We sell welding equipment from a catalogue to cell builders and small body shops, and they keep asking for a spot welding gun that bolts to a robot's wrist. They weld steel panels up to a flange and need 4.5 kN at the tips. The gun has to reach 300 mm in from the panel's edge and open at least 130 mm to pass the flange, closing from there in half a second. Reckon on a spot every three seconds, squeezed for up to one second, with 12 kA for 0.3 s; the odd thick joint takes 20 kA. Caps are the usual 16 x 20 ISO 5821, and the drive should take up 10 mm of wear between them.

The robot gives us an ISO 9409-1-125-6-M10 face and carries 100 kg. With the jaws shut, stay inside 1,150 long, 600 high and 300 wide, not counting the cabinet's cables. The cabinets supply 500 V at 2 kHz for welding, with a 30 mA earth-leakage relay, and a spare 400 V servo axis. Many of these shops have no air line. Cooling water comes at 25 C and up to 6 bar, 20 litres a minute at most, and the gun's water inlet must stand 10 bar. No weld current may get into the robot.

We'd build about 200 a year and need the build cost near 7,000 euros. We're a milling and laser-cutting shop. That volume will pay for a cheap pattern or a simple die, not for permanent moulds, and our ageing oven only takes aluminium. Caps and worn arms should come off without stripping the gun.

---

**What the squeeze asks for**

The tips sit 395 mm in front of the jaw's pivot, so 4.5 kN makes 4,500 x 0.395 = 1,780 N m. That moment sizes the drive, the pivot and the frame. The second load is heat: 12 kA for 0.3 s in every 3 s equals 12 x √0.1 = 3.8 kA continuously.

**Scissor or straight stroke**

A straight-stroke gun puts the actuator above the electrode. Mine is 464 mm long for a 76 mm stroke; with 130 mm of stroke it would be at least 518. Its fixed lower arm would reach 240 below the tips, so the gun would stand over 750 high against 600 allowed. A scissor gun lays the actuator flat and doubles its stroke at the tips.

The rod pushes the lever 196 mm under the pivot and needs 1,780 / 0.196 = 9.1 kN. With the pin only 130 under the pivot it would need 13.7 kN, beyond the drive's 12 kN peak.

Transformer and actuator lie one above the other. End to end they would bring the gun to about 1,280 mm before any robot flange, against 1,150. Two 12 mm side plates, 112 apart, hold both. Four spare holes in each plate are reserved for a straight-stroke actuator, which isn't designed yet.

**Motor and screw**

With no air, the drive is a 2 kW servo motor in line with a 25 x 5 ball screw. At 90% efficiency, 9.1 kN takes 9,070 x 0.005 / (2π x 0.9) = 8.0 N m. The motor is rated at 6.4, but a one-second squeeze every three seconds averages 8.0 x √(1/3) = 4.6 N m. A 10 mm lead would double that to 9.3 and overheat the motor.

At 3,000 rpm the rod moves 250 mm/s, so the full stroke takes 0.30 s plus the ramps.

Two 7304 angular-contact bearings carry the thrust. Closing pushes the screw back against a steel retainer on six M5 screws, which share the 9.1 kN at 1.5 kN each. The rod eye, held in the lever's fork, keeps the rod from turning. The actuator rocks on two 20 mm trunnion pins as the rod pin swings.

The caps end the closing stroke. At the other end, 2 mm beyond the working stroke, the nut's screw heads meet a steel ring on a rubber buffer.

**Frame and pivot**

The side plates are laser-cut 7075, then milled at their seats; steel plates of this outline would weigh 2.8 times as much. The lever and the fixed support are 50 mm 6061 plate, because they carry the weld current as well as the load.

The pivot sees 4.5 and 9.1 kN at right angles, 10.1 kN together. Two bronze bushes on a hard-chromed 30 mm shaft share it at about 7 MPa.

The support must pass its moment to the plates without touching them electrically. Friction through laminate would need high screw preload, so eight 16 mm hollow steel dowels do it in shear, 5 kN each. They sit in glass-epoxy sleeves, which see 5,000 / (16 x 12) = 26 MPa. The M12 screws inside the dowels only hold the stack shut.

**Arms and clamps**

Both arms are 40 mm CuCr1Zr tube with a 12 mm bore. At the clamp's mouth, 149 mm from the tips, bending gives 670 N m / 6,230 mm³ = 108 MPa.

The lower arm turns up at a radius of 62. Its outer fibre stretches 20/62 = 32%; at R40 it would be 50%. It is bent soft and sent out for ageing, since our oven can't do copper.

One sand-cast brass clamp serves both arms, turned over for the lower. One cheap pattern therefore covers 400 castings a year. Two pinch screws release an arm, and a pin in the seat brings its replacement back in line.

**Bringing 20 kA to the tips**

A 44:1 transformer turns 500 V into 11.4 V on the gun, so the cabinet's cable stays thin. Two 13.5 kA diodes lie between water-cooled copper plates, each carrying a 10 kA mean at 20 kA. Disc springs press the stack with 35 kN.

Current leaves through a laminated link, which keeps movement off the diodes, then a copper riser and bridge and an aluminium cap to the upper support. It returns from the lever through a laminated shunt of 50 x 16.

The transformer's case has one section all along, so a simple extrusion die pays.

**Keeping current out of the robot**

Laminate separates the support from the plates. Insulating liners do the same at the pivot, and composite bushes at the rod pin. The plates are insulated again from the rails that lead to the robot's flange. A 1 kOhm resistor ties the secondary to earth: even 100 V leaking from the primary drives 100 mA through it and trips the 30 mA relay.

**Water, hoses and cables**

A brass manifold on the transformer feeds three circuits: upper arm, lower arm with lever, and rectifier with windings. In each arm the water runs out to the cap through an inner tube and back around it. A brass sleeve carries it through the lever, so it wets no aluminium there. A twin clamp on the frame takes the jaw's motion off the manifold's fittings.

Weld power and signals plug in at the transformer's rear, and the servo cables at the motor.

**Assembly and service**

Actuator and transformer are built on the bench. The far plate, support, transformer and near plate are stacked and screwed up, then the conductors and upper arm follow. The lever goes on its shaft with its arm fitted, then the shunt and cross block. The actuator slides in from the rear, and its pins go in from the sides.

The flange plate goes on the wrist first, and the slung gun is set between its ears. Caps and shanks sit in tapers and come off with a wrench.

**Check against the brief**

- Tip force 4.5 kN: met. The 12 kN peak gives 5.9 kN, even with worn caps.
- Opening 130 mm: met, 146 of clear height between the caps.
- Reach 300 mm: met, 342 from the electrodes' centre line to the side plates' nose.
- Closing in 0.5 s: to be tested; 0.30 s without ramps.
- Spot rate: to be tested; the squeezes alone average 4.6 N m against 6.4, without the ramps.
- Cap wear 10 mm: met, 12.
- 12 kA for 0.3 s: to be tested. The transformer's rating equals 4.7 kA continuous against 3.8, but the uncooled shunt may reach about 85 C at that rating.
- 20 kA: the diodes allow it; whether the loop reaches it is to be tested. It draws 20,000 / 44 = 455 A from the cabinet, whose peak current we must ask the buyer for.
- Size: met, about 1,036 x 535 x 254.
- Mass 100 kg: my first estimate was 80, but my sum of the pieces is nearer 90. Either is under the limit, but 90 leaves only 10 for water and the cabinet's cables; to be weighed with both. The centre of mass lies over 400 mm in front of the wrist, which is to be checked against the robot's load diagram.
- Robot face, caps and supplies: met, with six holes on 125 and an 80 mm spigot, 16 x 20 caps, and 500 V 2 kHz and 400 V inputs.
- Water inlet at 10 bar: met for the manifold's strength, under 2 MPa in its wall where brass yields above 100; the joints are to be leak-tested. Flow, estimated at 15 L/min, is to be tested.
- Insulation from the robot: designed in, to be tested on each gun.
- Caps and arms off without stripping the gun: met.
- Cost: not costed, so 7,000 euros isn't shown; parts and hours must be priced before release. The shared clamp, laser-cut plates and extruded case serve it.

Weak spots still open: the bearing retainer takes its screws' preload in bending as well as the thrust. Its stress and the screws' torque must be worked out at the 12 kN peak; if they fail, it has to be thicker. The rail screws bear on laminate flanges at 10 kN / 181 mm² = 55 MPa, so they may be tightened to 20 N m only. Whether the preload left after creep holds the gun in the robot's hardest stop is still to be calculated.

design.py (build123d, millimetres) builds the pieces and their assembly, and ends with product, the parts list, where each made piece names the folder of its shop programs. Its other words: bodies: what moves as one, the first standing still; joins: how the copies of a body hold; joints: a tree, each at 0 in the pose drawn; stops: copies that meet at the end of a range; loops: pins that close a linkage; couples: gears, screws, belts and cables; springs: their two ends; cables: drawn only; order: each copy with the way it comes from, and how far; show: about six seconds of the product at work; stands: false if it is held, hung or bolted down; mounted: what a wall, door or bench holds; part_of: the larger machine; yearly: how many are made in a year; spec: the ratings, loads, sizes and flows of such a product; drives: what moves each axis; tools: tool points with their payload; unit: two parts of one bought reducer or screw. Part 1 of 4:

FILE: design.py
"""X-type servo spot welding gun for a robot's wrist.

The sizes count from the jaw pivot: x toward the robot, y along the pivot, z up.
A flat piece is drawn in its own XY plane, which is the gun's side view.
A round piece is drawn along its own Z.
"""
from collections import namedtuple
from functools import cache
from math import cos, hypot, radians, sin, sqrt, tan

from build123d import *


# ------------------------------------------------------------------ holes and profiles
UP, DOWN, FORE, AFT, NEAR, FAR = (0, 0, 1), (0, 0, -1), (-1, 0, 0), (1, 0, 0), (0, -1, 0), (0, 1, 0)
COARSE = {3: 0.5, 4: 0.7, 5: 0.8, 6: 1, 8: 1.25, 10: 1.5, 12: 1.75}
LEAD_IN = 0.5
DOWEL_SEAT = 8.02  # F7: a dowel is pushed in here and set with retaining compound
PORT = dict(d=10, pitch=1)  # M10 x 1 water port
G14 = dict(d=13.157, pitch=1.337)  # ISO 228 G1/4
FOOT = (Align.CENTER, Align.CENTER, Align.MIN)

# kind: drill, ream, tap, bore (a seat) or recess; at: the mouths; way: into the metal; cbore: (diameter, depth)
Holes = namedtuple("Holes", "kind d at way depth through pitch cbore point lead_in", defaults=(False, None, None, 140, True))


def pitch_of(h):
    return h.pitch or COARSE[h.d]


def drilled(h):
    """Diameter and depth of the drill that starts a hole."""
    if h.kind == "tap":
        return round((h.d - pitch_of(h)) * 10 + 0.01) / 10, h.depth + 2 * pitch_of(h) * (not h.through)
    if h.kind == "ream":
        return round(h.d - 0.2, 1), h.depth + 1.5 * (not h.through)
    return h.d, h.depth


def cut_holes(table):
    """Cuts a table of holes into the part that is being built."""
    for h in table:
        d, depth = drilled(h)
        with Locations(*[Plane(p, z_dir=h.way) for p in h.at]):
            Cylinder(h.d / 2, h.depth, align=FOOT, mode=Mode.SUBTRACT)
            if h.cbore:
                Cylinder(h.cbore[0] / 2, h.cbore[1], align=FOOT, mode=Mode.SUBTRACT)
            if h.kind in ("ream", "bore") and h.lead_in:
                Cone(h.d / 2 + LEAD_IN, h.d / 2 - LEAD_IN, 2 * LEAD_IN, align=FOOT, mode=Mode.SUBTRACT)
            if h.kind in ("drill", "ream", "tap") and not h.through:
                Cylinder(d / 2, depth, align=FOOT, mode=Mode.SUBTRACT)
                with Locations((0, 0, depth)):
                    Cone(d / 2, 0, d / 2 / tan(radians(h.point / 2)), align=FOOT, mode=Mode.SUBTRACT)


def on_z(points, z):
    return [(x, y, z) for x, y in points]


def grid(us, vs):
    return [(u, v) for u in us for v in vs]


def polar(radius, angles, centre=(0, 0)):
    return [(centre[0] + radius * cos(radians(a)), centre[1] + radius * sin(radians(a))) for a in angles]


def outline(corners):
    """A face through corners (x, y) or (x, y, radius)."""
    points = [Vector(*c[:2]) for c in corners]
    ends = []
    for k, (p, c) in enumerate(zip(points, corners)):
        back, on = (points[k - 1] - p).normalized(), (points[(k + 1) % len(points)] - p).normalized()
        run = c[2] / tan(radians(back.get_angle(on) / 2)) if len(c) > 2 else 0
        ends.append((p + back * run, p + on * run, -back))
    with BuildSketch() as face:
        with BuildLine():
            for k, (start, end, way) in enumerate(ends):
                Line(ends[k - 1][1], start)
                if start != end:
                    TangentArc(start, end, tangent=way)
        make_face()
    flat = face.face()
    return flat if flat.normal_at().Z > 0 else -flat


def oblong(xs, width, radius=0):
    return outline([(x, y, radius) if radius else (x, y) for x, y in ((xs[0], -width / 2), (xs[1], -width / 2), (xs[1], width / 2), (xs[0], width / 2))])


def disc(d):
    return Face(Wire.make_circle(d / 2))


def bevelled(width, height, bevel):
    """Corners of a centred rectangle with bevelled corners."""
    u, v = width / 2, height / 2
    return [(u, v - bevel), (u - bevel, v), (bevel - u, v), (-u, v - bevel), (-u, bevel - v), (bevel - u, -v), (u - bevel, -v), (u, bevel - v)]


def contour(steps):
    """Points (radius, z) of a turned face from steps (diameter, z) or (diameter, z, chamfer)."""
    points = []
    for k, (d, z, *c) in enumerate(steps):
        if not c:
            points.append((d / 2, z))
            continue
        for other in (steps[k - 1], steps[(k + 1) % len(steps)]):
            run = hypot((other[0] - d) / 2, other[1] - z)
            points.append((d / 2 + (other[0] - d) / 2 * c[0] / run, z + (other[1] - z) * c[0] / run))
    return points


def half_section(outside, inside=None):
    """The face that is revolved: outside and inside both run toward +z."""
    inside = inside or [(0, outside[0][1]), (0, outside[-1][1])]
    return Plane.XZ * outline(contour([*outside, *inside[::-1]]))


def tube(d, z0, z1, chamfer_size=LEAD_IN):
    return [(d, z0, chamfer_size), (d, z1, chamfer_size)] if chamfer_size else [(d, z0), (d, z1)]


def groove(d, floor_d, z0, z1):
    """Steps of a groove in a turned face of the diameter d."""
    return [(d, z0), (floor_d, z0), (floor_d, z1), (d, z1)]


def flanged(body_d, flange_d, flange, length):
    """Outside of a flanged bush whose flange ends at z = 0."""
    return [(flange_d, -flange, LEAD_IN), (flange_d, 0), (body_d, 0), (body_d, length, LEAD_IN)]


def turned(outside, inside=None, holes=()):
    with BuildPart() as piece:
        revolve(half_section(outside, inside), Axis.Z)
        cut_holes(holes)
    return piece.part


def plate(face, thickness, holes=()):
    with BuildPart() as piece:
        extrude(face, thickness)
        cut_holes(holes)
    return piece.part


def block(xs, ys, zs, mode=Mode.ADD):
    """Adds a box between limits to the part that is being built."""
    with Locations([(xs[0], ys[0], zs[0])]):
        Box(xs[1] - xs[0], ys[1] - ys[0], zs[1] - zs[0], align=Align.MIN, mode=mode)


# ------------------------------------------------------------------ main sizes
PIVOT_HEIGHT = 285
TIP_X, TIP_Z = -395, 15
UPPER_Z, LOWER_Z = 150, -205
OPENING = 22
INNER, PLATE_T = 56, 12
OUTER = INNER + PLATE_T
LINK_T = 50  # lever and upper support
ROD_PIN_X, TRUNNION_X, DRIVE_Z = -42, 237, -196
HUB = (236, -7)  # centre of the bracket's screw circle
WASHER = {8: (8.4, 16, 1.6), 10: (10.5, 20, 2), 12: (13, 24, 2.5)}  # ISO 7089
LOCK_WASHER = (10.2, 16, 2.5)  # DIN 7980, pressed flat
CONICAL_WASHER, CONICAL_SEAT = (8.4, 18, 2.2), 18.5  # DIN 6796, 2.6 high when free: under each screw of the weld current's joints
DRIVE_NIPPLE = dict(d=6, pitch=1)  # flush grease nipples in the trunnion pins and under the rod eye

# ------------------------------------------------------------------ keeper plates
KEEPER_W, KEEPER_H, KEEPER_T = 32, 18, 4
KEEPER_SCREWS = grid((-9, 9), (12,))  # from the edge that lies in the slot
KEEPER_HOLES = [Holes("drill", 5.5, on_z(KEEPER_SCREWS, KEEPER_T), DOWN, KEEPER_T, True)]


def keeper_face():
    return outline([(-KEEPER_W / 2, 0, 1), (KEEPER_W / 2, 0, 1), (KEEPER_W / 2, KEEPER_H, 4), (-KEEPER_W / 2, KEEPER_H, 4)])


def make_keeper():
    return plate(keeper_face(), KEEPER_T, KEEPER_HOLES)


# ------------------------------------------------------------------ pivot
PIVOT_D, PIVOT_FLAT, PIVOT_PROUD, PIVOT_TAIL = 30, 12, 14, 2
PIVOT_L = PIVOT_PROUD + 2 * OUTER + PIVOT_TAIL
SLOT_W, PIVOT_SIDE_PLAY = KEEPER_T + 0.5, 0.05
PIVOT_SHIM = (37, 47, 0.5)  # DIN 988, under each fixed bush: chosen from 0.1 to 1 to leave the side play
PIVOT_SHAFT = tube(PIVOT_D - 0.06, 0, PIVOT_L, 1)  # f7 with its 10 microns of hard chrome
GREASE_D, GREASE_Z = 7, PIVOT_PROUD + OUTER
NIPPLE_THREAD = dict(d=8, pitch=1)
PIVOT_GREASE_WAY = [Holes("drill", GREASE_D, [(0, 0, 0)], UP, GREASE_Z),
                    Holes("tap", at=[(0, 0, 0)], way=UP, depth=9, **NIPPLE_THREAD),
                    Holes("drill", 3, [(PIVOT_D / 2, 0, GREASE_Z - 2)], FORE, PIVOT_D / 2, True)]
BUSH_D, BUSH_FLANGE_D, BUSH_FLANGE, BUSH_L = 36, 56, 5, 22
LINER_D, LINER_FLANGE = 44, 3
LINER = flanged(LINER_D + 0.06, 66, LINER_FLANGE, LINK_T / 2 - 0.5), tube(BUSH_D, -LINER_FLANGE, LINK_T / 2 - 0.5)
SEAL_GROOVE = (33.2, -3.8, -1.1)  # diameter, from, to: O-ring 30 x 2
BUSH_BORE = PIVOT_D + 0.07  # as turned: it closes to the pivot's size when liner and bush are pressed in
PIVOT_BUSH = (flanged(BUSH_D + 0.06, BUSH_FLANGE_D, BUSH_FLANGE, BUSH_L),
              [(BUSH_BORE, -BUSH_FLANGE, 0.3), (BUSH_BORE, SEAL_GROOVE[1]), SEAL_GROOVE[:2], SEAL_GROOVE[::2], (BUSH_BORE, SEAL_GROOVE[2]), (BUSH_BORE, BUSH_L, LEAD_IN)])
COLLAR_L = LINK_T + 2 * (LINER_FLANGE - BUSH_L) - 0.2
COLLAR = tube(BUSH_D - 0.1, 0, COLLAR_L), tube(PIVOT_D + 1, 0, COLLAR_L)
STANDOFF = INNER - LINK_T / 2 - LINER_FLANGE - BUSH_FLANGE - PIVOT_SIDE_PLAY - PIVOT_SHIM[2]
FIXED_BUSH = flanged(BUSH_D + 0.05, BUSH_FLANGE_D, STANDOFF, PLATE_T), tube(PIVOT_D, -STANDOFF, PLATE_T)


def make_pivot_shaft():
    with BuildPart() as shaft:
        revolve(half_section(PIVOT_SHAFT), Axis.Z)
        for ys in ((PIVOT_FLAT, PIVOT_D), (-PIVOT_D, -PIVOT_FLAT)):
            block((-PIVOT_D, PIVOT_D), ys, (PIVOT_PROUD - SLOT_W, PIVOT_PROUD), Mode.SUBTRACT)
        cut_holes(PIVOT_GREASE_WAY)
    return shaft.part


def make_pivot_liner():
    return turned(*LINER)


def make_pivot_bush():
    return turned(*PIVOT_BUSH)


def make_pivot_collar():
    return turned(*COLLAR)


def make_fixed_bush():
    return turned(*FIXED_BUSH)


# ------------------------------------------------------------------ side plates
PLATE_TOP = 170
PLATE_OUTLINE = [(-27, 143, 4), (0, PLATE_TOP, 4), (323, PLATE_TOP, 3), (323, -35, 20), (268, -92, 10), (298, -135, 12), (298, -252, 8), (278, -272, 8),
                 (194, -272, 6), (136, -215, 15), (28, -186, 190), (-20, -52, 60), (-68, 6, 48), (-27, 52, 25)]
UPPER_WINDOW = [(84, 19, 10), (84, 58, 40), (135, 106, 90), (222, 102, 28), (216, 50), (175, 17)]
LOWER_WINDOW = [(55, -84, 16), (80, -43, 16), (175, -38), (204, -70), (204, -120, 20), (164, -159, 10), (96, -141, 120)]
LOBE_R, WINDOW_R = 84, 5
SUPPORT_BOLTS = grid((-10, 76), (70, 136))
SIGHT_HOLE, SIGHT_D = (35, 111), 72
RAIL_BOLTS = polar(55, range(0, 360, 60))
RAIL_DOWELS = grid((9,), (-56, 56))
TRANSFORMER_X, TRANSFORMER_Z = 226, 112  # middle of the case's front end
MOUNT_X, MOUNT_TOP_Z, MOUNT_SPARE_Z = 299, 153, 87
RAIL_ACCESS = (70, 37)  # from HUB: the rail's hole over the transformer's lower screw
MOUNT_LOW = (HUB[0] + RAIL_ACCESS[0], HUB[1] + RAIL_ACCESS[1])
SPARE_HOLES = grid((224, 274), (-173, -133))  # for the straight-stroke actuator
CROSS_BOLTS, CROSS_Z = (197, 257), -259
TRUNNION_D, TRUNNION_CAP_D, TRUNNION_CAP_T = 20, 44, 5
TRUNNION_SCREWS = polar(16.5, (45, 135, 225, 315))
PIVOT_KEEPER_SCREWS = [(x, s * (PIVOT_FLAT + z)) for s in (1, -1) for x, z in KEEPER_SCREWS]
SUPPORT_SLEEVE_D, RAIL_SLEEVE_D = 19, 13


def shifted(points, by):
    return [(x + by[0], y + by[1]) for x, y in points]


def through(kind, d, points, thickness, **more):
    return Holes(kind, d, on_z(points, thickness), DOWN, thickness, True, **more)


PLATE_HOLES = [through("bore", BUSH_D, [(0, 0)], PLATE_T),
               through("ream", TRUNNION_D, [(TRUNNION_X, DRIVE_Z)], PLATE_T),
               through("ream", 8, shifted(RAIL_DOWELS, HUB), PLATE_T),
               through("ream", SUPPORT_SLEEVE_D, SUPPORT_BOLTS, PLATE_T),
               through("drill", 9, [*grid((MOUNT_X,), (MOUNT_TOP_Z, MOUNT_SPARE_Z)), MOUNT_LOW, *SPARE_HOLES, *grid(CROSS_BOLTS, (CROSS_Z,))], PLATE_T),
               through("tap", 10, shifted(RAIL_BOLTS, HUB), PLATE_T),
               through("tap", 5, [*PIVOT_KEEPER_SCREWS, *shifted(TRUNNION_SCREWS, (TRUNNION_X, DRIVE_Z))], PLATE_T)]


def side_plate_face():
    with BuildSketch() as windows:
        add([outline(UPPER_WINDOW), outline(LOWER_WINDOW)])
        with Locations(HUB):
            Circle(LOBE_R, mode=Mode.SUBTRACT)
        fillet([v for v in windows.vertices() if abs(hypot(v.X - HUB[0], v.Y - HUB[1]) - LOBE_R) < 0.01], WINDOW_R)
    with BuildSketch() as face:
        add(outline(PLATE_OUTLINE))
        add(windows.sketch, mode=Mode.SUBTRACT)
        with Locations(SIGHT_HOLE):
            Circle(SIGHT_D / 2, mode=Mode.SUBTRACT)
    return face.face()


def make_side_plate():
    return plate(side_plate_face(), PLATE_T, PLATE_HOLES)


CROSS_XS, CROSS_T = (186, 270), 22
CROSS_HOLES = [Holes("tap", 8, [(x - CROSS_XS[0], s * INNER, 0) for x in CROSS_BOLTS], (0, -s, 0), 16, point=118) for s in (1, -1)]


def make_cross_block():
    with BuildPart() as cross:
        block((0, CROSS_XS[1] - CROSS_XS[0]), (-INNER, INNER), (-CROSS_T / 2, CROSS_T / 2))
        cut_holes(CROSS_HOLES)
    return cross.part


# ------------------------------------------------------------------ robot bracket, drawn about HUB
DISC_R, DISC_T = 82, 5
RAIL_R, RAIL_T, RAIL_L = 75, 15, 352
RAIL_FACE = OUTER + DISC_T + RAIL_T
RAIL_EYE_D, RAIL_SLOT, RAIL_SLOT_W, RAIL_ACCESS_D = 40, (142, 234), 32, 16
EAR_X, EAR_BOLT_X, EAR_FACE, EAR_BEVEL = 317, 336, 115, (12, 19)
EAR_BOLTS, EAR_DOWELS = (-51, 0, 51), (-25.5, 25.5)
FLANGE_T, FLANGE_H = 28, 160
RAIL_HOLES = [through("drill", RAIL_SLEEVE_D, RAIL_BOLTS, RAIL_T),
              through("ream", 8, [*RAIL_DOWELS, *grid((EAR_BOLT_X,), EAR_DOWELS)], RAIL_T),
              through("tap", 10, grid((EAR_BOLT_X,), EAR_BOLTS), RAIL_T)]
DISC_HOLES = [through("drill", RAIL_SLEEVE_D, RAIL_BOLTS, DISC_T), through("drill", 8.2, RAIL_DOWELS, DISC_T)]
RAIL_SLEEVE_FLANGE, SUPPORT_SLEEVE_FLANGE = 2, 2
# The rail screws bear on the insulating sleeves' flanges: they are tightened to 20 N m only, and set with locking compound.
RAIL_SLEEVE = flanged(RAIL_SLEEVE_D - 0.1, 22, RAIL_SLEEVE_FLANGE, RAIL_T + DISC_T - 0.5), tube(10.2, -RAIL_SLEEVE_FLANGE, RAIL_T + DISC_T - 0.5, 0)
# ISO 9409-1-125-6-M10 on the rear face
ISO_SPIGOT_D, ISO_SPIGOT_L, ISO_R = 79.97, 5, 62.5
# The plate is screwed to the wrist first; the gun, slung by its upper windows, is then set between the ears and dowelled.
EAR_INSIDE, EAR_LEAD_IN = RAIL_FACE + 0.05, 1  # the rail insulators are faced to bring the stack of rolled plates to this width
EAR_T = EAR_FACE - EAR_INSIDE
FLANGE_HOLES = [Holes("drill", 11, [(0, y, z) for y, z in polar(ISO_R, range(0, 360, 60))], AFT, FLANGE_T, True, cbore=(18, 11)),
                Holes("recess", 50, [(0, 0, 0)], AFT, FLANGE_T + ISO_SPIGOT_L, True),
                Holes("ream", 10, [(FLANGE_T, 0, ISO_R)], FORE, 12),
                *[Holes("drill", 11, [(EAR_BOLT_X - RAIL_L, s * EAR_FACE, z) for z in EAR_BOLTS], (0, -s, 0), EAR_T, True) for s in (1, -1)],
                *[Holes("ream", DOWEL_SEAT, [(EAR_BOLT_X - RAIL_L, s * EAR_FACE, z) for z in EAR_DOWELS], (0, -s, 0), EAR_T, True) for s in (1, -1)]]


def rail_face(length=RAIL_L):
    with BuildSketch() as face:
        Circle(RAIL_R)
        Rectangle(length, 2 * RAIL_R, align=(Align.MIN, Align.CENTER))
        Circle(RAIL_EYE_D / 2, mode=Mode.SUBTRACT)
        with Locations((sum(RAIL_SLOT) / 2, 0)):
            SlotCenterToCenter(RAIL_SLOT[1] - RAIL_SLOT[0], RAIL_SLOT_W, mode=Mode.SUBTRACT)
        with Locations(RAIL_ACCESS):
            Circle(RAIL_ACCESS_D / 2, mode=Mode.SUBTRACT)
    return face.face()


def make_rail():
    return plate(rail_face(), RAIL_T, RAIL_HOLES)


def make_rail_insulator():
    with BuildPart() as disc:
        Cylinder(DISC_R, DISC_T, align=FOOT)
        with Locations(RAIL_ACCESS):
            Cylinder(RAIL_ACCESS_D / 2 + 1, DISC_T, align=FOOT, mode=Mode.SUBTRACT)
        cut_holes(DISC_HOLES)
    return disc.part


def make_rail_sleeve():
    return turned(*RAIL_SLEEVE)


def make_flange_plate():
    """Drawn about the middle of the face that the rails butt on."""
    front, top = EAR_X - RAIL_L, FLANGE_H / 2
    side = [(front, top - EAR_BEVEL[1]), (front + EAR_BEVEL[0], top), (FLANGE_T, top), (FLANGE_T, -top), (front + EAR_BEVEL[0], -top), (front, EAR_BEVEL[1] - top)]
    with BuildPart() as flange:
        extrude(Plane.XZ * outline(side), EAR_FACE, both=True)
        block((front, 0), (-EAR_INSIDE, EAR_INSIDE), (-top, top), Mode.SUBTRACT)
        chamfer([e for e in flange.edges().filter_by(Axis.Z).group_by(Axis.X)[0] if abs(e.center().Y) < EAR_FACE - 1], EAR_LEAD_IN)
        with Locations(Plane.YZ.offset(FLANGE_T)):
            Cylinder(ISO_SPIGOT_D / 2, ISO_SPIGOT_L, align=FOOT)
        chamfer(flange.faces().sort_by(Axis.X)[-1].edges(), LEAD_IN)
        cut_holes(FLANGE_HOLES)
    return flange.part


# ------------------------------------------------------------------ arm clamps, drawn about the arm's seat
ARM_D, ARM_BORE, SEAT_X, GRIP = 40, 12, -186, 60
CLAMP_W, CLAMP_ZS, FORK_XS, FORK_FLOOR, FORK_GAP = 84, (-32, 68), (15, 124), 34, LINK_T + 0.1
BARREL_R, BARREL_BASE_W, FIN_W, FORK_EDGE_R, BLEND_R, CHEEK_R = 29, 50, 24, 6, 8.5, 12
CLAMP_BOLTS, CLAMP_DOWELS, CLAMP_DOWEL_L = grid((62, 106), (-12, 48)), grid((84,), (-12, 48)), 80
PINCH_XS, JACK_X, PINCH_Z = (-42, -14), -28, 36
FIN_TOP, FIN_R, FIN_KNEE_X = 48, 12, -22
OVER_FIN = [(-GRIP - 1, FIN_TOP - FIN_R - 1), (-GRIP, FIN_TOP - FIN_R - 1), (-GRIP, FIN_TOP, FIN_R), (FIN_KNEE_X, FIN_TOP, 11), (FORK_XS[0], CLAMP_ZS[1]), (-GRIP - 1, CLAMP_ZS[1])]
SLIT_W, SLIT_R, SLIT_CENTRE = 2, 62.5, (-50, 62)
WATER_X, WATER_Y, WATER_Z, PORT_X, RETURN_Y = 26, 32, 18, 101, 8
CHAMBER_D, CHAMBER_L, FEED_D, FEED_L = 22, 12, 8, 11  # the tube spigot's nose plugs into the feed hole
ARM_SEAL_SEAT = (25, 1.15)  # O-ring 22 x 1.5
CLOCK_D, CLOCK_R, CLOCK_L = 6, 16.5, 8  # a pin in the seat's floor enters the arm's keyway and keeps the caps in line
SCORE_W, SCORE_DEPTH = 2, 1


def slant(side, end_y):
    """Mouth, way and length of the drilling from a cheek's gallery to the arm's seat."""
    run = Vector(0, end_y - side * WATER_Y, -WATER_Z)
    way = run.normalized()
    back = (CLAMP_W / 2 - WATER_Y) / abs(way.Y)
    return Vector(WATER_X, side * WATER_Y, WATER_Z) - way * back, way, back + run.length


SLANTS = [slant(-1, 0), slant(1, RETURN_Y)]
SLANT_AIR = 3  # the plug's thread starts before the slanted mouth
CLAMP_HOLES = [Holes("bore", ARM_D, [(-GRIP, 0, 0)], AFT, GRIP),
               Holes("recess", ARM_SEAL_SEAT[0], [(0, 0, 0)], AFT, ARM_SEAL_SEAT[1]),
               Holes("recess", CHAMBER_D, [(0, 0, 0)], AFT, CHAMBER_L),
               Holes("ream", FEED_D, [(CHAMBER_L, 0, 0)], AFT, FEED_L),
               Holes("ream", CLOCK_D + 0.02, [(0, 0, -CLOCK_R)], AFT, CLOCK_L, lead_in=False),
               Holes("drill", 11, [(x, -CLAMP_W / 2, z) for x, z in CLAMP_BOLTS], FAR, CLAMP_W / 2, True),
               Holes("tap", 10, [(x, CLAMP_W / 2, z) for x, z in CLAMP_BOLTS], NEAR, (CLAMP_W - LINK_T) / 2, True),
               Holes("ream", 8, [(x, -CLAMP_W / 2, z) for x, z in CLAMP_DOWELS], FAR, CLAMP_W, True),
               Holes("drill", 9, [(x, -CLAMP_W / 2, PINCH_Z) for x in PINCH_XS], FAR, CLAMP_W / 2, True, cbore=(17, (CLAMP_W - FIN_W) / 2)),
               Holes("tap", 8, [(x, FIN_W / 2, PINCH_Z) for x in PINCH_XS], NEAR, FIN_W / 2, True),
               Holes("tap", 8, [(JACK_X, FIN_W / 2, PINCH_Z)], NEAR, (FIN_W - SLIT_W) / 2)]  # a screw here spreads the slit to free the arm
CLAMP_WATER_WAYS = [*[Holes("tap", at=[(PORT_X, s * CLAMP_W / 2, WATER_Z)], way=(0, -s, 0), depth=7.5, point=118, **PORT) for s in (-1, 1)],
                    *[Holes(kind, d, [tuple(mouth - way * SLANT_AIR)], tuple(way), SLANT_AIR + depth, point=118)
                      for mouth, way, length in SLANTS for kind, d, depth in (("tap", 6, 9), ("drill", 5, length))],
                    Holes("drill", 6, [(CHAMBER_L, 0, 0)], AFT, WATER_X + 2 - CHAMBER_L, point=118),
                    Holes("drill", 5, [(CHAMBER_L, RETURN_Y, 0)], AFT, WATER_X + 2 - CHAMBER_L, point=118),
                    Holes("drill", 9, [(FORK_XS[1], s * WATER_Y, WATER_Z) for s in (-1, 1)], FORE, FORK_XS[1] - WATER_X + 2, point=118),
                    Holes("tap", at=[(FORK_XS[1], s * WATER_Y, WATER_Z) for s in (-1, 1)], way=FORE, depth=10, point=118, **PORT)]


def cheek_face():
    (x0, x1), (z0, z1) = FORK_XS, CLAMP_ZS
    return Plane.XZ * outline([(x0, z0), (x1, z0, CHEEK_R), (x1, z1, CHEEK_R), (x0, z1, CHEEK_R)])


def barrel_face(x, stock=0):
    """Section of barrel, base and fin; the casting's is larger by the stock."""
    with BuildSketch(Plane.YZ.offset(x)) as section:
        Circle(BARREL_R + stock)
        Rectangle(BARREL_BASE_W + 2 * stock, stock - CLAMP_ZS[0], align=(Align.CENTER, Align.MAX))
        Rectangle(FIN_W + 2 * stock, stock + CLAMP_ZS[1], align=(Align.CENTER, Align.MIN))
        fillet([v for v in section.vertices() if abs(hypot(v.X, v.Y) - BARREL_R - stock) < 0.01 and abs(v.Y) > 1], BLEND_R)
    return section.sketch


def make_arm_clamp():
    x0, x1 = FORK_XS
    with BuildPart() as clamp:
        block(FORK_XS, (-CLAMP_W / 2, CLAMP_W / 2), CLAMP_ZS)
        fillet(clamp.edges().filter_by(Axis.Z).group_by(Axis.X)[0], FORK_EDGE_R)
        extrude(cheek_face(), CLAMP_W, both=True, mode=Mode.INTERSECT)
        extrude(barrel_face(-GRIP), GRIP + x0 + CHEEK_R)
        extrude(Plane.XZ * outline(OVER_FIN), FIN_W, both=True, mode=Mode.SUBTRACT)
        block((FORK_FLOOR, x1), (-FORK_GAP / 2, FORK_GAP / 2), CLAMP_ZS, Mode.SUBTRACT)
        with Locations(Plane.XZ), Locations(SLIT_CENTRE):
            Cylinder(SLIT_R, SLIT_W, mode=Mode.SUBTRACT)
        with BuildSketch(Plane.XZ.offset(-CLAMP_W / 2)), Locations(((WATER_X + PORT_X) / 2, WATER_Z)):
            SlotCenterToCenter(PORT_X - WATER_X, SCORE_W)  # marks the return side
        extrude(amount=SCORE_DEPTH, mode=Mode.SUBTRACT)
        cut_holes(CLAMP_HOLES + CLAMP_WATER_WAYS)
    return clamp.part


def tongue_holes(arm_z, turn):
    """Holes for a clamp in the support (turn = 1) or the lever (turn = -1)."""
    return [through(kind, d, [(SEAT_X + x, arm_z + turn * z) for x, z in points], LINK_T) for kind, d, points in (("drill", 11, CLAMP_BOLTS), ("ream", DOWEL_SEAT, CLAMP_DOWELS))]


# ------------------------------------------------------------------ upper support
TONGUE_X = SEAT_X + FORK_FLOOR + 7
CAP_XS, CAP_W, CAP_ZS, CAP_LEG = (-30, 80), 100, (186, 217), (62, 170)
SUPPORT_XS, SUPPORT_ZS = (-32, 94), (57, 165)
SUPPORT_OUTLINE = [(TONGUE_X, UPPER_Z + CLAMP_ZS[0] + 1, 3), (-108, UPPER_Z + CLAMP_ZS[0] + 1, 11), (-76, 84, 50), (SUPPORT_XS[0], 70, 11), (SUPPORT_XS[0], SUPPORT_ZS[0], 3),
                   (SUPPORT_XS[1], SUPPORT_ZS[0], 10), (SUPPORT_XS[1], SUPPORT_ZS[1] - 2, 3), (CAP_LEG[0] - 1, SUPPORT_ZS[1] - 2, 11), (CAP_LEG[0] - 1, CAP_ZS[0], 2),
                   (CAP_XS[0] - 11, CAP_ZS[0], 11), (CAP_XS[0] - 11, CAP_ZS[1], 3), (TONGUE_X, CAP_ZS[1], 3)]
SUPPORT_DOWELS = [(56, 130), (33, 68)]
CAP_SCREWS = grid((-8, 42), (-14, 14))
# Eight hollow steel dowels take the weld force's moment, 5 kN each, from the support to the plates. The laminate sleeves that insulate them bear only
# pressure, 26 MPa. The screws just hold the stack shut, with 8 kN (20 N m)
SHEAR_DOWEL_D, SHEAR_DOWEL_SEAT = 16, 5.5
SHEAR_DOWEL_Y = LINK_T / 2 - SHEAR_DOWEL_SEAT
SHEAR_DOWEL_L = OUTER + SUPPORT_SLEEVE_FLANGE - 0.5 - SHEAR_DOWEL_Y
SHEAR_DOWEL = tube(SHEAR_DOWEL_D - 0.02, 0, SHEAR_DOWEL_L), tube(12.5, 0, SHEAR_DOWEL_L, 0)
SUPPORT_HOLES = [*tongue_holes(UPPER_Z, 1), through("tap", 12, SUPPORT_BOLTS, LINK_T), through("ream", DOWEL_SEAT, SUPPORT_DOWELS, LINK_T),
                 *[Holes("bore", SHEAR_DOWEL_D, on_z(SUPPORT_BOLTS, z), way, SHEAR_DOWEL_SEAT) for z, way in ((LINK_T, DOWN), (0, UP))],
                 Holes("tap", 8, [(x, CAP_ZS[0], LINK_T / 2 + y) for x, y in CAP_SCREWS], NEAR, 20, point=118)]
INSULATOR_T = 3
SPACER_T = INNER - INSULATOR_T - LINK_T / 2
SPACER_OUTLINE = [(SUPPORT_XS[0], SUPPORT_ZS[0], 3), (SUPPORT_XS[1], SUPPORT_ZS[0], 10), (SUPPORT_XS[1], SUPPORT_ZS[1], 3), (-10, SUPPORT_ZS[1], 3), (SUPPORT_XS[0], 143, 3)]
HOSE_CLAMP_Y, HOSE_CLAMP_Z, HOSE_CLAMP = 36, 118, (30, 36, 30, 20, 13.5)  # DIN 3015-3: length, width, height, the hoses' pitch and height
SPACER_HOLES = [through("ream", SHEAR_DOWEL_D, SUPPORT_BOLTS, SPACER_T), through("ream", 8, SUPPORT_DOWELS, SPACER_T),
                Holes("tap", 6, [(SUPPORT_XS[1], HOSE_CLAMP_Z, INNER - INSULATOR_T - HOSE_CLAMP_Y)], FORE, 13, point=118)]
INSULATOR_OUTLINE = [(-26, SUPPORT_ZS[0] - 1, 3), (SUPPORT_XS[1], SUPPORT_ZS[0] - 1, 10), (SUPPORT_XS[1], SUPPORT_ZS[1] + 2, 3), (-4, SUPPORT_ZS[1] + 2, 3), (-26, 145, 3)]
INSULATOR_HOLES = [through("drill", SHEAR_DOWEL_D + 0.5, SUPPORT_BOLTS, INSULATOR_T), through("recess", SIGHT_D, [SIGHT_HOLE], INSULATOR_T)]
SUPPORT_SLEEVE_L = PLATE_T - 0.2
SUPPORT_SLEEVE_BORE = SHEAR_DOWEL_D + 0.08  # as turned: it closes to a sliding fit on the dowel when the sleeve is pressed in
SUPPORT_SLEEVE = flanged(SUPPORT_SLEEVE_D + 0.05, 26, SUPPORT_SLEEVE_FLANGE, SUPPORT_SLEEVE_L), tube(SUPPORT_SLEEVE_BORE, -SUPPORT_SLEEVE_FLANGE, SUPPORT_SLEEVE_L, 0.3)


def make_upper_support():
    return plate(outline(SUPPORT_OUTLINE), LINK_T, SUPPORT_HOLES)


def make_spacer():
    return plate(outline(SPACER_OUTLINE), SPACER_T, SPACER_HOLES)


def make_support_insulator():
    return plate(outline(INSULATOR_OUTLINE), INSULATOR_T, INSULATOR_HOLES)


def make_support_sleeve():
    return turned(*SUPPORT_SLEEVE)


def make_shear_dowel():
    return turned(*SHEAR_DOWEL)


# ------------------------------------------------------------------ conductors to the fixed arm
BUS_YS = (-48, -12)
BRIDGE_TAB_X, BRIDGE_LEG_X, BRIDGE_LIP, BRIDGE_ZS = 50, 109, 2, (167, 226)
RISER_XS, RISER_ZS = (169, 213), (BRIDGE_ZS[0], 207)
TAB_SCREWS, RISER_SCREWS, HEAD_SUNK = [(59, -38), (71, -22)], grid((181, 202), (-24,)), 11
HOSE_D, HOSE_Y, HOSE_Z, HOSE_HOLE, GROMMET_L = 8, 37, 180, 11, CAP_XS[1] - CAP_LEG[0]
CAP_HOLES = [Holes("drill", 9, on_z(CAP_SCREWS, CAP_ZS[1]), DOWN, CAP_ZS[1] - CAP_ZS[0], True, cbore=(CONICAL_SEAT, HEAD_SUNK)),
             Holes("tap", 8, on_z(TAB_SCREWS, CAP_ZS[1]), DOWN, 21),
             Holes("drill", HOSE_HOLE, [(CAP_XS[1], HOSE_Y, HOSE_Z)], FORE, GROMMET_L, True)]
BRIDGE_HOLES = [Holes("drill", 9, on_z(TAB_SCREWS, BRIDGE_ZS[1]), DOWN, BRIDGE_ZS[1] - CAP_ZS[1], True),
                Holes("drill", 9, on_z(RISER_SCREWS, BRIDGE_ZS[1]), DOWN, BRIDGE_ZS[1] - RISER_ZS[1], True, cbore=(CONICAL_SEAT, HEAD_SUNK))]
RISER_HOLES = [Holes("drill", 9, on_z(RISER_SCREWS, RISER_ZS[1]), DOWN, RISER_ZS[1] - RISER_ZS[0], True),
               Holes("drill", HOSE_HOLE, [(RISER_XS[1], -HOSE_Y, HOSE_Z)], FORE, RISER_XS[1] - RISER_XS[0], True)]
# A laminated link under the riser keeps the support's flex, and the errors of the chain's heights, off the diodes
CATHODE_Z = TRANSFORMER_Z + 8
FLEX_YS, FLEX_T, FLEX_R, FLEX_LEAVES, FLEX_FOOT, FLEX_HEAD_L, FLEX_SCREW_YS = (-46, -10), 20, 25, 22, 24, 40, (-37.5, -18.5)
FLEX_X, LEAF_T = 146, 0.8
FLEX_HOLES = [Holes("drill", 9, [(FLEX_X - FLEX_T / 2, y, CATHODE_Z) for y in FLEX_SCREW_YS], AFT, FLEX_T, True),
              Holes("tap", 8, on_z(RISER_SCREWS, RISER_ZS[0]), DOWN, FLEX_T, True)]


def make_contact_cap():
    (x0, x1), (z0, z1) = CAP_XS, CAP_ZS
    with BuildPart() as cap:
        extrude(Plane.XZ * outline([(x0, z0), (CAP_LEG[0], z0), CAP_LEG, (x1, CAP_LEG[1]), (x1, z1), (x0, z1)]), CAP_W / 2, both=True)
        cut_holes(CAP_HOLES)
    return cap.part


def bridge_face():
    (z0, z1), rear = BRIDGE_ZS, RISER_XS[1] + BRIDGE_LIP
    return Plane.XZ.offset(-BUS_YS[1]) * outline([(BRIDGE_TAB_X, CAP_ZS[1]), (CAP_XS[1], CAP_ZS[1]), (CAP_XS[1], z0), (BRIDGE_LEG_X, z0),
                                                  (BRIDGE_LEG_X, RISER_ZS[1]), (rear, RISER_ZS[1]), (rear, z1), (BRIDGE_TAB_X, z1)])


def make_bus_bridge():
    with BuildPart() as bridge:
        extrude(bridge_face(), BUS_YS[1] - BUS_YS[0])
        cut_holes(BRIDGE_HOLES)
    return bridge.part


def make_riser():
    with BuildPart() as riser:
        block(RISER_XS, BUS_YS, RISER_ZS)
        cut_holes(RISER_HOLES)
    return riser.part


def leaf_offsets(thickness, count):
    return [(thickness - LEAF_T) * (k / (count - 1) - 0.5) for k in range(count)]


def make_flexible_link():
    """A quarter turn of copper leaves, press-welded at both ends."""
    foot_top, head_x, head_z = CATHODE_Z + FLEX_FOOT / 2, RISER_XS[1] - FLEX_HEAD_L, RISER_ZS[0] - FLEX_T / 2
    with BuildPart() as link:
        with BuildSketch(Plane.XZ.offset(-FLEX_YS[1])):
            for off in leaf_offsets(FLEX_T, FLEX_LEAVES):
                with BuildLine():
                    FilletPolyline((FLEX_X - off, CATHODE_Z), (FLEX_X - off, head_z + off), (head_x, head_z + off), radius=FLEX_R + off)
                trace(line_width=LEAF_T)
        extrude(amount=FLEX_YS[1] - FLEX_YS[0])
        block((FLEX_X - FLEX_T / 2, FLEX_X + FLEX_T / 2), FLEX_YS, (foot_top - FLEX_FOOT, foot_top))
        block((head_x, RISER_XS[1]), FLEX_YS, (RISER_ZS[0] - FLEX_T, RISER_ZS[0]))
        cut_holes(FLEX_HOLES)
    return link.part


def make_hose_clamp():
    """Both halves and the cover plate; the hoses run along its x."""
    length, width, height, pitch, middle = HOSE_CLAMP
    with BuildPart() as clamp:
        Box(length, width, height, align=FOOT)
        chamfer(clamp.edges().filter_by(Axis.Z), 1.5)
        cut_holes([through("drill", 6.6, [(0, 0)], height), Holes("drill", HOSE_D, [(-length / 2, s * pitch / 2, middle) for s in (-1, 1)], AFT, length, True)])
    return clamp.part


# ------------------------------------------------------------------ lever and shunt
ROD_PIN_D, ROD_PIN_FLAT, ROD_PIN_PROUD = 25, 10, 10
ROD_PIN = tube(ROD_PIN_D - 0.06, 0, ROD_PIN_PROUD + LINK_T + 1, 1)  # before 10 microns of hard chrome
PAD_Z, PAD_SCREW_X, SHUNT_SCREW_YS, SHUNT_SCREW_L = -112, 40, (-13, 13), 40
LEVER_PORT, COOLING_SLEEVE_D = (85, -82), 16  # the water cools the lever through a brass sleeve and wets no aluminium
COOLING_SLEEVE = tube(COOLING_SLEEVE_D + 0.05, 0, LINK_T), tube(9, 0, LINK_T, 0)
COOLING_SLEEVE_HOLES = [Holes("tap", at=[(0, 0, z)], way=way, depth=9, **PORT) for z, way in ((0, UP), (LINK_T, DOWN))]
LEVER_OUTLINE = [(-36, 50, 49), (-114, LOWER_Z - CLAMP_ZS[0] - 1, 35), (TONGUE_X, LOWER_Z - CLAMP_ZS[0] - 1, 3), (TONGUE_X, LOWER_Z - CLAMP_ZS[1] + 1, 3),
                 (-65, LOWER_Z - CLAMP_ZS[1] + 1, 10), (-65, -236, 11), (-2, -236, 40), (-2, -150, 60), (10, PAD_Z, 11), (80, PAD_Z, 8), (102, -90, 10), (102, -62, 20), (26, 50, 49)]
FORK_W, FORK_X, FORK_ZS = 28, -69, (-250, -163)  # slot for the rod eye
LEVER_HOLES = [through("bore", LINER_D, [(0, 0)], LINK_T), *tongue_holes(LOWER_Z, -1),
               through("ream", ROD_PIN_D, [(ROD_PIN_X, DRIVE_Z)], LINK_T),
               Holes("tap", 5, [(ROD_PIN_X + ROD_PIN_FLAT + u, DRIVE_Z + v, LINK_T) for v, u in KEEPER_SCREWS], DOWN, (LINK_T - FORK_W) / 2, True),
               through("ream", COOLING_SLEEVE_D, [LEVER_PORT], LINK_T),
               Holes("tap", 8, [(PAD_SCREW_X, PAD_Z, LINK_T / 2 + y) for y in SHUNT_SCREW_YS], FAR, 19, point=118)]
SHUNT_T, SHUNT_W, SHUNT_LEAVES = 16, 50, 18  # 720 mm2: 6.5 A/mm2 at the rated duty
SHUNT_X, SHUNT_RADII, SHUNT_ENDS = 156, (60, 26), ((18, 64), (184, 214))
BAR_T, BAR_Z, BAR_SCREW_X = 16, -58.5, 199  # the tap bar's underside, from the transformer's middle
SHUNT_TOP = TRANSFORMER_Z + BAR_Z
STRAP_L, STRAP_T = 24, 6
STRAP_HOLES = [through("drill", 9, grid((0,), SHUNT_SCREW_YS), STRAP_T)]


def fork_face():
    return Plane.YZ.offset(FORK_X) * Pos(0, LINK_T / 2) * oblong(FORK_ZS, FORK_W, 10.5)


def make_lever():
    with BuildPart() as lever:
        extrude(outline(LEVER_OUTLINE), LINK_T)
        extrude(fork_face(), -FORK_X, mode=Mode.SUBTRACT)
        cut_holes(LEVER_HOLES)
    return lever.part


def make_cooling_sleeve():
    return turned(*COOLING_SLEEVE, COOLING_SLEEVE_HOLES)


def make_rod_pin():
    with BuildPart() as pin:
        revolve(half_section(ROD_PIN), Axis.Z)
        block((ROD_PIN_FLAT, ROD_PIN_D), (-ROD_PIN_D, ROD_PIN_D), (ROD_PIN_PROUD - SLOT_W, ROD_PIN_PROUD), Mode.SUBTRACT)
    return pin.part


def make_shunt():
    """A stack of copper leaves, press-welded at both ends."""
    low_x, high_x = SHUNT_ENDS[0][1], SHUNT_ENDS[1][0]
    with BuildPart() as shunt:
        with BuildSketch(Plane.XZ):
            for off in leaf_offsets(SHUNT_T, SHUNT_LEAVES):
                low, high = PAD_Z - SHUNT_T / 2 - off, SHUNT_TOP - SHUNT_T / 2 - off
                with BuildLine():
                    FilletPolyline((low_x, low), (SHUNT_X + off, low), (SHUNT_X + off, high), (high_x, high), radius=[SHUNT_RADII[0] + off, SHUNT_RADII[1] - off])
                trace(line_width=LEAF_T)
        extrude(amount=SHUNT_W / 2, both=True)
        for xs, top, x in zip(SHUNT_ENDS, (PAD_Z, SHUNT_TOP), (PAD_SCREW_X, BAR_SCREW_X)):
            block(xs, (-SHUNT_W / 2, SHUNT_W / 2), (top - SHUNT_T, top))
            cut_holes([Holes("drill", 9, [(x, y, top) for y in SHUNT_SCREW_YS], DOWN, SHUNT_T, True)])
    return shunt.part


def strap_face():
    return oblong((-STRAP_L / 2, STRAP_L / 2), SHUNT_W, 3)


def make_shunt_strap():
    return plate(strap_face(), STRAP_T, STRAP_HOLES)


# ------------------------------------------------------------------ arms and electrodes
REACH = SEAT_X - TIP_X
NOSE_L, NOSE_BEVEL, PLUG_D, PLUG_L = 16, (14, 11), 13, 6  # past the electrode; bevel's length and the half width that it leaves
HOLDER_THREAD, HOLDER_RELIEF, ARM_LEAD_IN = dict(d=18, pitch=1.5), (15.6, 2.5), 1  # relief: diameter, width
SPOT_D, SPOT_Z = 24, -16
BEND_R, LEG_L, LEG_TAPER, LEG_TOP_D = 62, 115, 52, 33  # bent solution-annealed, and R40 would still crack
UPPER_ARM_HOLES = [Holes("tap", at=[(-REACH, 0, SPOT_Z)], way=UP, depth=14, **HOLDER_THREAD)]
LOWER_ARM_HOLES = [Holes("tap", at=[(-REACH, 0, LEG_L)], way=DOWN, depth=14, **HOLDER_THREAD)]
ARM_PLUG = tube(PLUG_D + 0.05, 0, PLUG_L, 0.3)  # pressed in cold, so that the arm keeps its hardness
PLUG_SEAT = [Holes("bore", PLUG_D, [(-REACH - NOSE_L, 0, 0)], AFT, PLUG_L)]
KEYWAY_W, KEYWAY_L, KEYWAY_FLOOR = CLOCK_D + 0.03, CLOCK_L + 4, CLOCK_R - CLOCK_D / 2 - 0.2  # on the electrode's side
# The inner tube is crimped on a brass spigot, whose flange is pressed into the arm's end: the arm itself leads the nose into the clamp
INNER_TUBE_D, INNER_TUBE_BORE, CUFF_D, CUFF_BORE, FERRULE_D = 6, 4, 7, 5, 8
SPIGOT_D, SPIGOT_SEAT, SPIGOT_BORE, BARB_L, SPIGOT_NOSE_L = 20, 5, 3.5, 12, CHAMBER_L + FEED_L - 1
BARB_D, BARB_GROOVES, SPIGOT_GROOVE = CUFF_BORE + 0.1, [(4.5, -14, -12.5), (4.5, -10, -8.5)], (6.4, 16, 17.5)  # diameter, from, to; O-ring 6 x 1
SPIGOT = ([(BARB_D, -SPIGOT_SEAT - BARB_L, 0.3), *[step for g in BARB_GROOVES for step in groove(BARB_D, *g)], (BARB_D, -SPIGOT_SEAT), (SPIGOT_D + 0.05, -SPIGOT_SEAT, 0.3),
           (SPIGOT_D + 0.05, -0.2), (FEED_D - 0.06, -0.2), *groove(FEED_D - 0.06, *SPIGOT_GROOVE), (FEED_D - 0.06, SPIGOT_NOSE_L, 0.8)],
          tube(SPIGOT_BORE, -SPIGOT_SEAT - BARB_L, SPIGOT_NOSE_L, 0))
SPIGOT_HOLES = [Holes("drill", 4, on_z(polar(6.75, (45, 135, 225, 315)), -SPIGOT_SEAT), UP, SPIGOT_SEAT, True)]  # for the returning water
ARM_END_HOLES = [Holes("recess", SPIGOT_D - 2, [(0, 0, 0)], FORE, 2 * SPIGOT_SEAT), Holes("bore", SPIGOT_D, [(0, 0, 0)], FORE, SPIGOT_SEAT)]
HOLDER_L, HOLDER_D, HOLDER_HEX, HOLDER_AF, HOLDER_STUD, HOLDER_SEAT_D = 33, 22, (5, 12), 24, 11, 23.5
SOCKET_D, SOCKET_L, TAPER = 16, 20, 0.1  # ISO 1089 taper 1:10
HOLDER = ([(HOLDER_THREAD["d"], -HOLDER_STUD, 1.2), (HOLDER_THREAD["d"], -HOLDER_RELIEF[1]), (HOLDER_RELIEF[0], -HOLDER_RELIEF[1]), (HOLDER_RELIEF[0], 0), (HOLDER_SEAT_D, 0),
           (HOLDER_SEAT_D, HOLDER_HEX[0]), (28, HOLDER_HEX[0], 1.5), (28, HOLDER_HEX[1], 1.5), (HOLDER_D, HOLDER_HEX[1]), (HOLDER_D, HOLDER_L, 1)],
          [(10.5, -HOLDER_STUD, 1), (10.5, HOLDER_L - SOCKET_L), (SOCKET_D - TAPER * SOCKET_L, HOLDER_L - SOCKET_L), (SOCKET_D, HOLDER_L)])
CAP_D, CAP_L, CAP_TAPER_D, CAP_SEAT, CAP_SOCKET = 16, 20, 12, 9, 11.5  # ISO 5821 cap, 16 x 20
SHANK_SEAT, SHANK_BORE, TAPER_GRIP = 16, 8.5, 0.03
SHANK_AF, SHANK_FLATS = 14, (3, 13)  # a spanner twists the shank out of its taper
UPPER_FACE, LOWER_FACE = UPPER_Z + SPOT_Z, LOWER_Z + LEG_L
UPPER_SHANK_L = UPPER_FACE - HOLDER_L - TIP_Z - CAP_L
LOWER_SHANK_L = TIP_Z - CAP_L - LOWER_FACE - HOLDER_L


def shank_profile(length):
    """From the holder's mouth at z = 0 to the cap's at z = length."""
    big, small = SOCKET_D + TAPER_GRIP, CAP_TAPER_D + TAPER_GRIP
    return ([(big - TAPER * SHANK_SEAT, -SHANK_SEAT, 0.4), (big, 0), (big, length - 2, 0.5), (small + TAPER * 2, length - 2), (small - TAPER * CAP_SEAT, length + CAP_SEAT, 0.3)],
            tube(SHANK_BORE, -SHANK_SEAT, length + CAP_SEAT, 0))


def keyway_face(z):
    with BuildSketch(Plane.XY.offset(z)) as slot:
        SlotOverall(2 * KEYWAY_L, KEYWAY_W)
    return slot.sketch.face()


def make_upper_arm():
    front, (run, half) = -REACH - NOSE_L, NOSE_BEVEL
    with BuildPart() as arm:
        with BuildSketch(Plane.YZ):
            Circle(ARM_D / 2)
            Circle(ARM_BORE / 2, mode=Mode.SUBTRACT)
        extrude(amount=front)
        chamfer(arm.faces().sort_by(Axis.X)[-1].outer_wire().edges(), ARM_LEAD_IN)
        for s in (1, -1):
            extrude(outline([(front, s * half), (front + run, s * ARM_D / 2), (front, s * ARM_D / 2)]), ARM_D, both=True, mode=Mode.SUBTRACT)
        extrude(keyway_face(-KEYWAY_FLOOR), -ARM_D, mode=Mode.SUBTRACT)
        cut_holes([Holes("recess", SPOT_D, [(-REACH, 0, SPOT_Z)], DOWN, ARM_D / 2), *UPPER_ARM_HOLES, *PLUG_SEAT, *ARM_END_HOLES])
    return arm.part


def make_lower_arm():
    with BuildPart() as arm:
        with BuildLine(Plane.XZ) as path:
            FilletPolyline((0, 0), (-REACH, 0), (-REACH, LEG_L), radius=BEND_R)
        with BuildSketch(Plane.YZ):
            Circle(ARM_D / 2)
            Circle(ARM_BORE / 2, mode=Mode.SUBTRACT)
        sweep(path=path.line)
        chamfer(arm.faces().sort_by(Axis.X)[-1].outer_wire().edges(), ARM_LEAD_IN)
        waste = outline([(LEG_TOP_D / 2, LEG_L), (ARM_D / 2 + 0.1, LEG_L - LEG_TAPER), (ARM_D, LEG_L - LEG_TAPER), (ARM_D, LEG_L)])
        revolve(Pos(-REACH) * (Plane.XZ * waste), Axis((-REACH, 0, 0), UP), mode=Mode.SUBTRACT)
        extrude(keyway_face(KEYWAY_FLOOR), ARM_D, mode=Mode.SUBTRACT)
        cut_holes(LOWER_ARM_HOLES + ARM_END_HOLES)
    return arm.part


def make_arm_plug():
    return turned(ARM_PLUG)


def make_electrode_holder():
    with BuildPart() as holder:
        revolve(half_section(*HOLDER), Axis.Z)
        with BuildSketch():
            RegularPolygon(HOLDER_AF / 2, 6, major_radius=False)
        extrude(amount=HOLDER_L, both=True, mode=Mode.INTERSECT)
    return holder.part


def electrode_shank(length):
    with BuildPart() as shank:
        revolve(half_section(*shank_profile(length)), Axis.Z)
        for xs in ((SHANK_AF / 2, SOCKET_D), (-SOCKET_D, -SHANK_AF / 2)):
            block(xs, (-SOCKET_D, SOCKET_D), SHANK_FLATS, Mode.SUBTRACT)
    return shank.part


def make_upper_shank():
    return electrode_shank(UPPER_SHANK_L)


def make_lower_shank():
    return electrode_shank(LOWER_SHANK_L)

def make_tube_spigot():
    return turned(*SPIGOT, SPIGOT_HOLES)


def make_electrode_cap():
    with BuildPart() as cap:
        revolve(half_section([(CAP_D, 0, 0.5), (CAP_D, CAP_L)], [(CAP_TAPER_D, 0), (CAP_TAPER_D - TAPER * CAP_SOCKET, CAP_SOCKET), (0, CAP_SOCKET + 1), (0, CAP_L)]), Axis.Z)
        fillet(cap.edges().group_by(Axis.Z)[-1], 5)
    return cap.part


def make_inner_tube(to_z, radius):
    """From its cuff on the spigot to the cap."""
    cuff_end, start = -SPIGOT_SEAT - BARB_L, -SPIGOT_SEAT - BARB_L - 3
    with BuildPart() as hose:
        with BuildLine(Plane.XZ) as path:
            FilletPolyline((start, 0), (-REACH, 0), (-REACH, to_z), radius=radius)
        with BuildSketch(Plane.YZ.offset(start)):
            Circle(INNER_TUBE_D / 2)
            Circle(INNER_TUBE_BORE / 2, mode=Mode.SUBTRACT)
        sweep(path=path.line)
        revolve(Plane.YZ * half_section([(INNER_TUBE_D, start), *tube(CUFF_D, cuff_end, -SPIGOT_SEAT, 0)], [(INNER_TUBE_BORE, start), *tube(CUFF_BORE, cuff_end, -SPIGOT_SEAT, 0)]), Axis.X)
    return hose.part


# ------------------------------------------------------------------ actuator
# Its pieces are drawn along their Z, which points aft; their X points down. The stations count from the pivot.
ROD_X, NOSE_X, HEAD_X, NUT_X, BODY_X, WALL_X, BEARING_X, PLATE_X, MOTOR_X = 0, 94, 134, 176, 212, 278, 284, 368, 388
LEAD = 5
STROKE = 76  # the rod can go 6 further out, which takes up 12 of wear on the caps
ROD_D, BARREL_D, NOSE_D, BODY_W, LINER_SEAT_D, GUIDE_D = 45, 64, 76, 88, 70, 52
EYE_D, EYE_W, EYE_BORE, EYE_NECK_D, EYE_STUD = 48, 24, 28, 30, 26
EYE_THREAD, EYE_THREAD_L, EYE_RELIEF = dict(d=20, pitch=1.5), 30, (17.6, 4)
EYE_L = ROD_X - ROD_PIN_X
EYE_NECK_Z = sqrt(EYE_D ** 2 - EYE_NECK_D ** 2) / 2
EYE_SHANK = [(EYE_NECK_D, EYE_NECK_Z), (EYE_NECK_D, EYE_L, 0.5), (EYE_RELIEF[0], EYE_L), (EYE_RELIEF[0], EYE_L + EYE_RELIEF[1]),
             (EYE_THREAD["d"], EYE_L + EYE_RELIEF[1]), (EYE_THREAD["d"], EYE_L + EYE_STUD, 1.3)]
EYE_HOLES = [Holes("bore", EYE_BORE, [(0, -EYE_W / 2, 0)], FAR, EYE_W, True)]
EYE_NIPPLE = (EYE_NECK_D / 2, 0, 33)  # grease goes down the stud and the hollow rod to the screw and its nut
EYE_GREASE_WAY = [Holes("drill", 4, [(0, 0, EYE_L + EYE_STUD)], DOWN, EYE_L + EYE_STUD - EYE_NIPPLE[2], point=118),
                  Holes("drill", 5, [EYE_NIPPLE], FORE, EYE_NECK_D / 2, point=118), Holes("tap", at=[EYE_NIPPLE], way=FORE, depth=8, point=118, **DRIVE_NIPPLE)]
EYE_BUSH_FLANGE_D, EYE_BUSH_FLANGE, EYE_BUSH_L = 35, 1.5, 10
NUT_D, NUT_L, NUT_FLANGE_D, NUT_FLANGE_T, NUT_FLATS = 40, 41, 62, 10, 48  # DIN 69051 nut, 25 x 5
NUT_SCREWS = polar(25.5, (-45, 0, 45, 135, 180, 225))
RING_D, RING_L, ROD_L, HEAD_Z, SCREW_ROOM_D, SCREW_ROOM_Z = 60, 12, NUT_X - ROD_X, HEAD_X - ROD_X, 27, 36
CHROMED_D = ROD_D - 0.12  # before 20 microns of hard chrome
PUSH_ROD = ([(CHROMED_D, 0), (CHROMED_D, HEAD_Z), (RING_D + 0.05, HEAD_Z, 0.5), (RING_D + 0.05, HEAD_Z + RING_L), (63, HEAD_Z + RING_L), (63, ROD_L, 0.5)],
            [(EYE_THREAD["d"], 0), (EYE_THREAD["d"], EYE_THREAD_L), (18.5, EYE_THREAD_L), (18.5, SCREW_ROOM_Z), (SCREW_ROOM_D, SCREW_ROOM_Z),
             (SCREW_ROOM_D, ROD_L - NUT_L - 1), (NUT_D, ROD_L - NUT_L - 1), (NUT_D, ROD_L, 0.5)])
ROD_LEAD_IN = (2, 4)  # for the wiper: less in diameter, length
ROD_AF, ROD_FLAT_L = 41, 12  # a spanner holds the rod while its eye is tightened
ROD_HOLES = [Holes("tap", 6, on_z(NUT_SCREWS, ROD_L), DOWN, 12, point=118), Holes("drill", 4, [(0, 26.5, ROD_L)], DOWN, ROD_L - HEAD_Z, True, point=118)]
GUIDE_RING = tube(BARREL_D - 0.15, 0, RING_L), tube(RING_D, 0, RING_L)
WIPER_D, WIPER_L, GUIDE_Z, GUIDE_L = 53, 6.5, 8.5, 25
GUIDE_GROOVES = [(ROD_D + 1.5, z, z + 3) for z in (6, 16)]  # for grease
GUIDE_BUSH = tube(GUIDE_D + 0.05, 0, GUIDE_L), [(ROD_D, 0, LEAD_IN), *[step for g in GUIDE_GROOVES for step in groove(ROD_D, *g)], (ROD_D, GUIDE_L, LEAD_IN)]
NOSE_FLANGE_Z, NOSE_FLANGE_D, NOSE_END, GUIDE_END = BODY_X - NOSE_X, 114, 156, GUIDE_Z + GUIDE_L
NOSE_FLANGE_T = 12
NOSE = ([(NOSE_D, 0, 1), (NOSE_D, NOSE_FLANGE_Z - NOSE_FLANGE_T), (NOSE_FLANGE_D, NOSE_FLANGE_Z - NOSE_FLANGE_T), (NOSE_FLANGE_D, NOSE_FLANGE_Z), (LINER_SEAT_D - 0.04, NOSE_FLANGE_Z), (LINER_SEAT_D - 0.04, NOSE_END, 0.5)],
        [(WIPER_D, 0, 0.5), (WIPER_D, WIPER_L), (48, WIPER_L), (48, GUIDE_Z), (GUIDE_D, GUIDE_Z), (GUIDE_D, GUIDE_END, 0.5), (BARREL_D, GUIDE_END), (BARREL_D, NOSE_END, 1)])
CORNER_SCREWS = grid((-33, 33), (-33, 33))
WIPER_SCREWS, WIPER_PLATE_D, WIPER_PLATE_T = polar(32, (45, 135, 225, 315)), NOSE_D, 3
NOSE_HOLES = [Holes("drill", 6.6, on_z(CORNER_SCREWS, NOSE_FLANGE_Z), DOWN, NOSE_FLANGE_T, True), Holes("tap", 4, on_z(WIPER_SCREWS, 0), UP, 11, point=118)]
WIPER_PLATE_HOLES = [through("drill", 4.5, WIPER_SCREWS, WIPER_PLATE_T), through("recess", ROD_D + 2, [(0, 0)], WIPER_PLATE_T)]
BEARING_D, BEARING_BORE, BEARING_W = 52, 20, 15  # 7304
RETAINER_X, RETAINER_D, RETAINER_T, RETAINER_SCREWS = BEARING_X + 2 * BEARING_W, 73, 10, polar(31, range(0, 360, 60))
WELL_X = RETAINER_X - 0.4  # the outer rings stand proud of the well's floor, so that the retainer clamps them at any width
SHOULDER_D, WELL_D, BODY_L, BODY_BEVEL = 44, 74, PLATE_X - BODY_X, 3
RETAINER = tube(RETAINER_D, 0, RETAINER_T), tube(SHOULDER_D, 0, RETAINER_T)
RETAINER_HOLES = [through("drill", 5.5, RETAINER_SCREWS, RETAINER_T)]
BUFFER_D, BUFFER_BORE, BUFFER_T, STRIKER_T = 68, 36, 5, 3  # the steel ring spreads an overrun of the nut's screw heads: 12 kN is 4.6 MPa on the rubber
BUFFER_HOLES, STRIKER_HOLES = ([through("recess", BUFFER_BORE, [(0, 0)], t)] for t in (BUFFER_T, STRIKER_T))
BOSS_D, BOSS_Y, BOSS_Z, TRUNNION_BUSH_D, TRUNNION_BUSH_L = 40, 54, TRUNNION_X - BODY_X, 26, 16
BREATHER_Z, KEY_PORT = 50, (14, BODY_W / 2, 121)  # the port lets a key reach the coupling's clamp screw
BODY_HOLES = [Holes("bore", LINER_SEAT_D, [(0, 0, 0)], UP, WALL_X - BODY_X),
              Holes("bore", WELL_D, [(0, 0, BODY_L)], DOWN, PLATE_X - WELL_X),
              Holes("bore", BEARING_D, [(0, 0, WELL_X - BODY_X)], DOWN, WELL_X - BEARING_X),
              Holes("recess", SHOULDER_D, [(0, 0, WALL_X - BODY_X)], UP, BEARING_X - WALL_X, True),
              Holes("tap", 6, on_z(CORNER_SCREWS, 0), UP, 16), Holes("tap", 8, on_z(CORNER_SCREWS, BODY_L), DOWN, 16),
              *[Holes("bore", TRUNNION_BUSH_D, [(0, s * BOSS_Y, BOSS_Z)], (0, -s, 0), TRUNNION_BUSH_L + 0.5) for s in (1, -1)]]
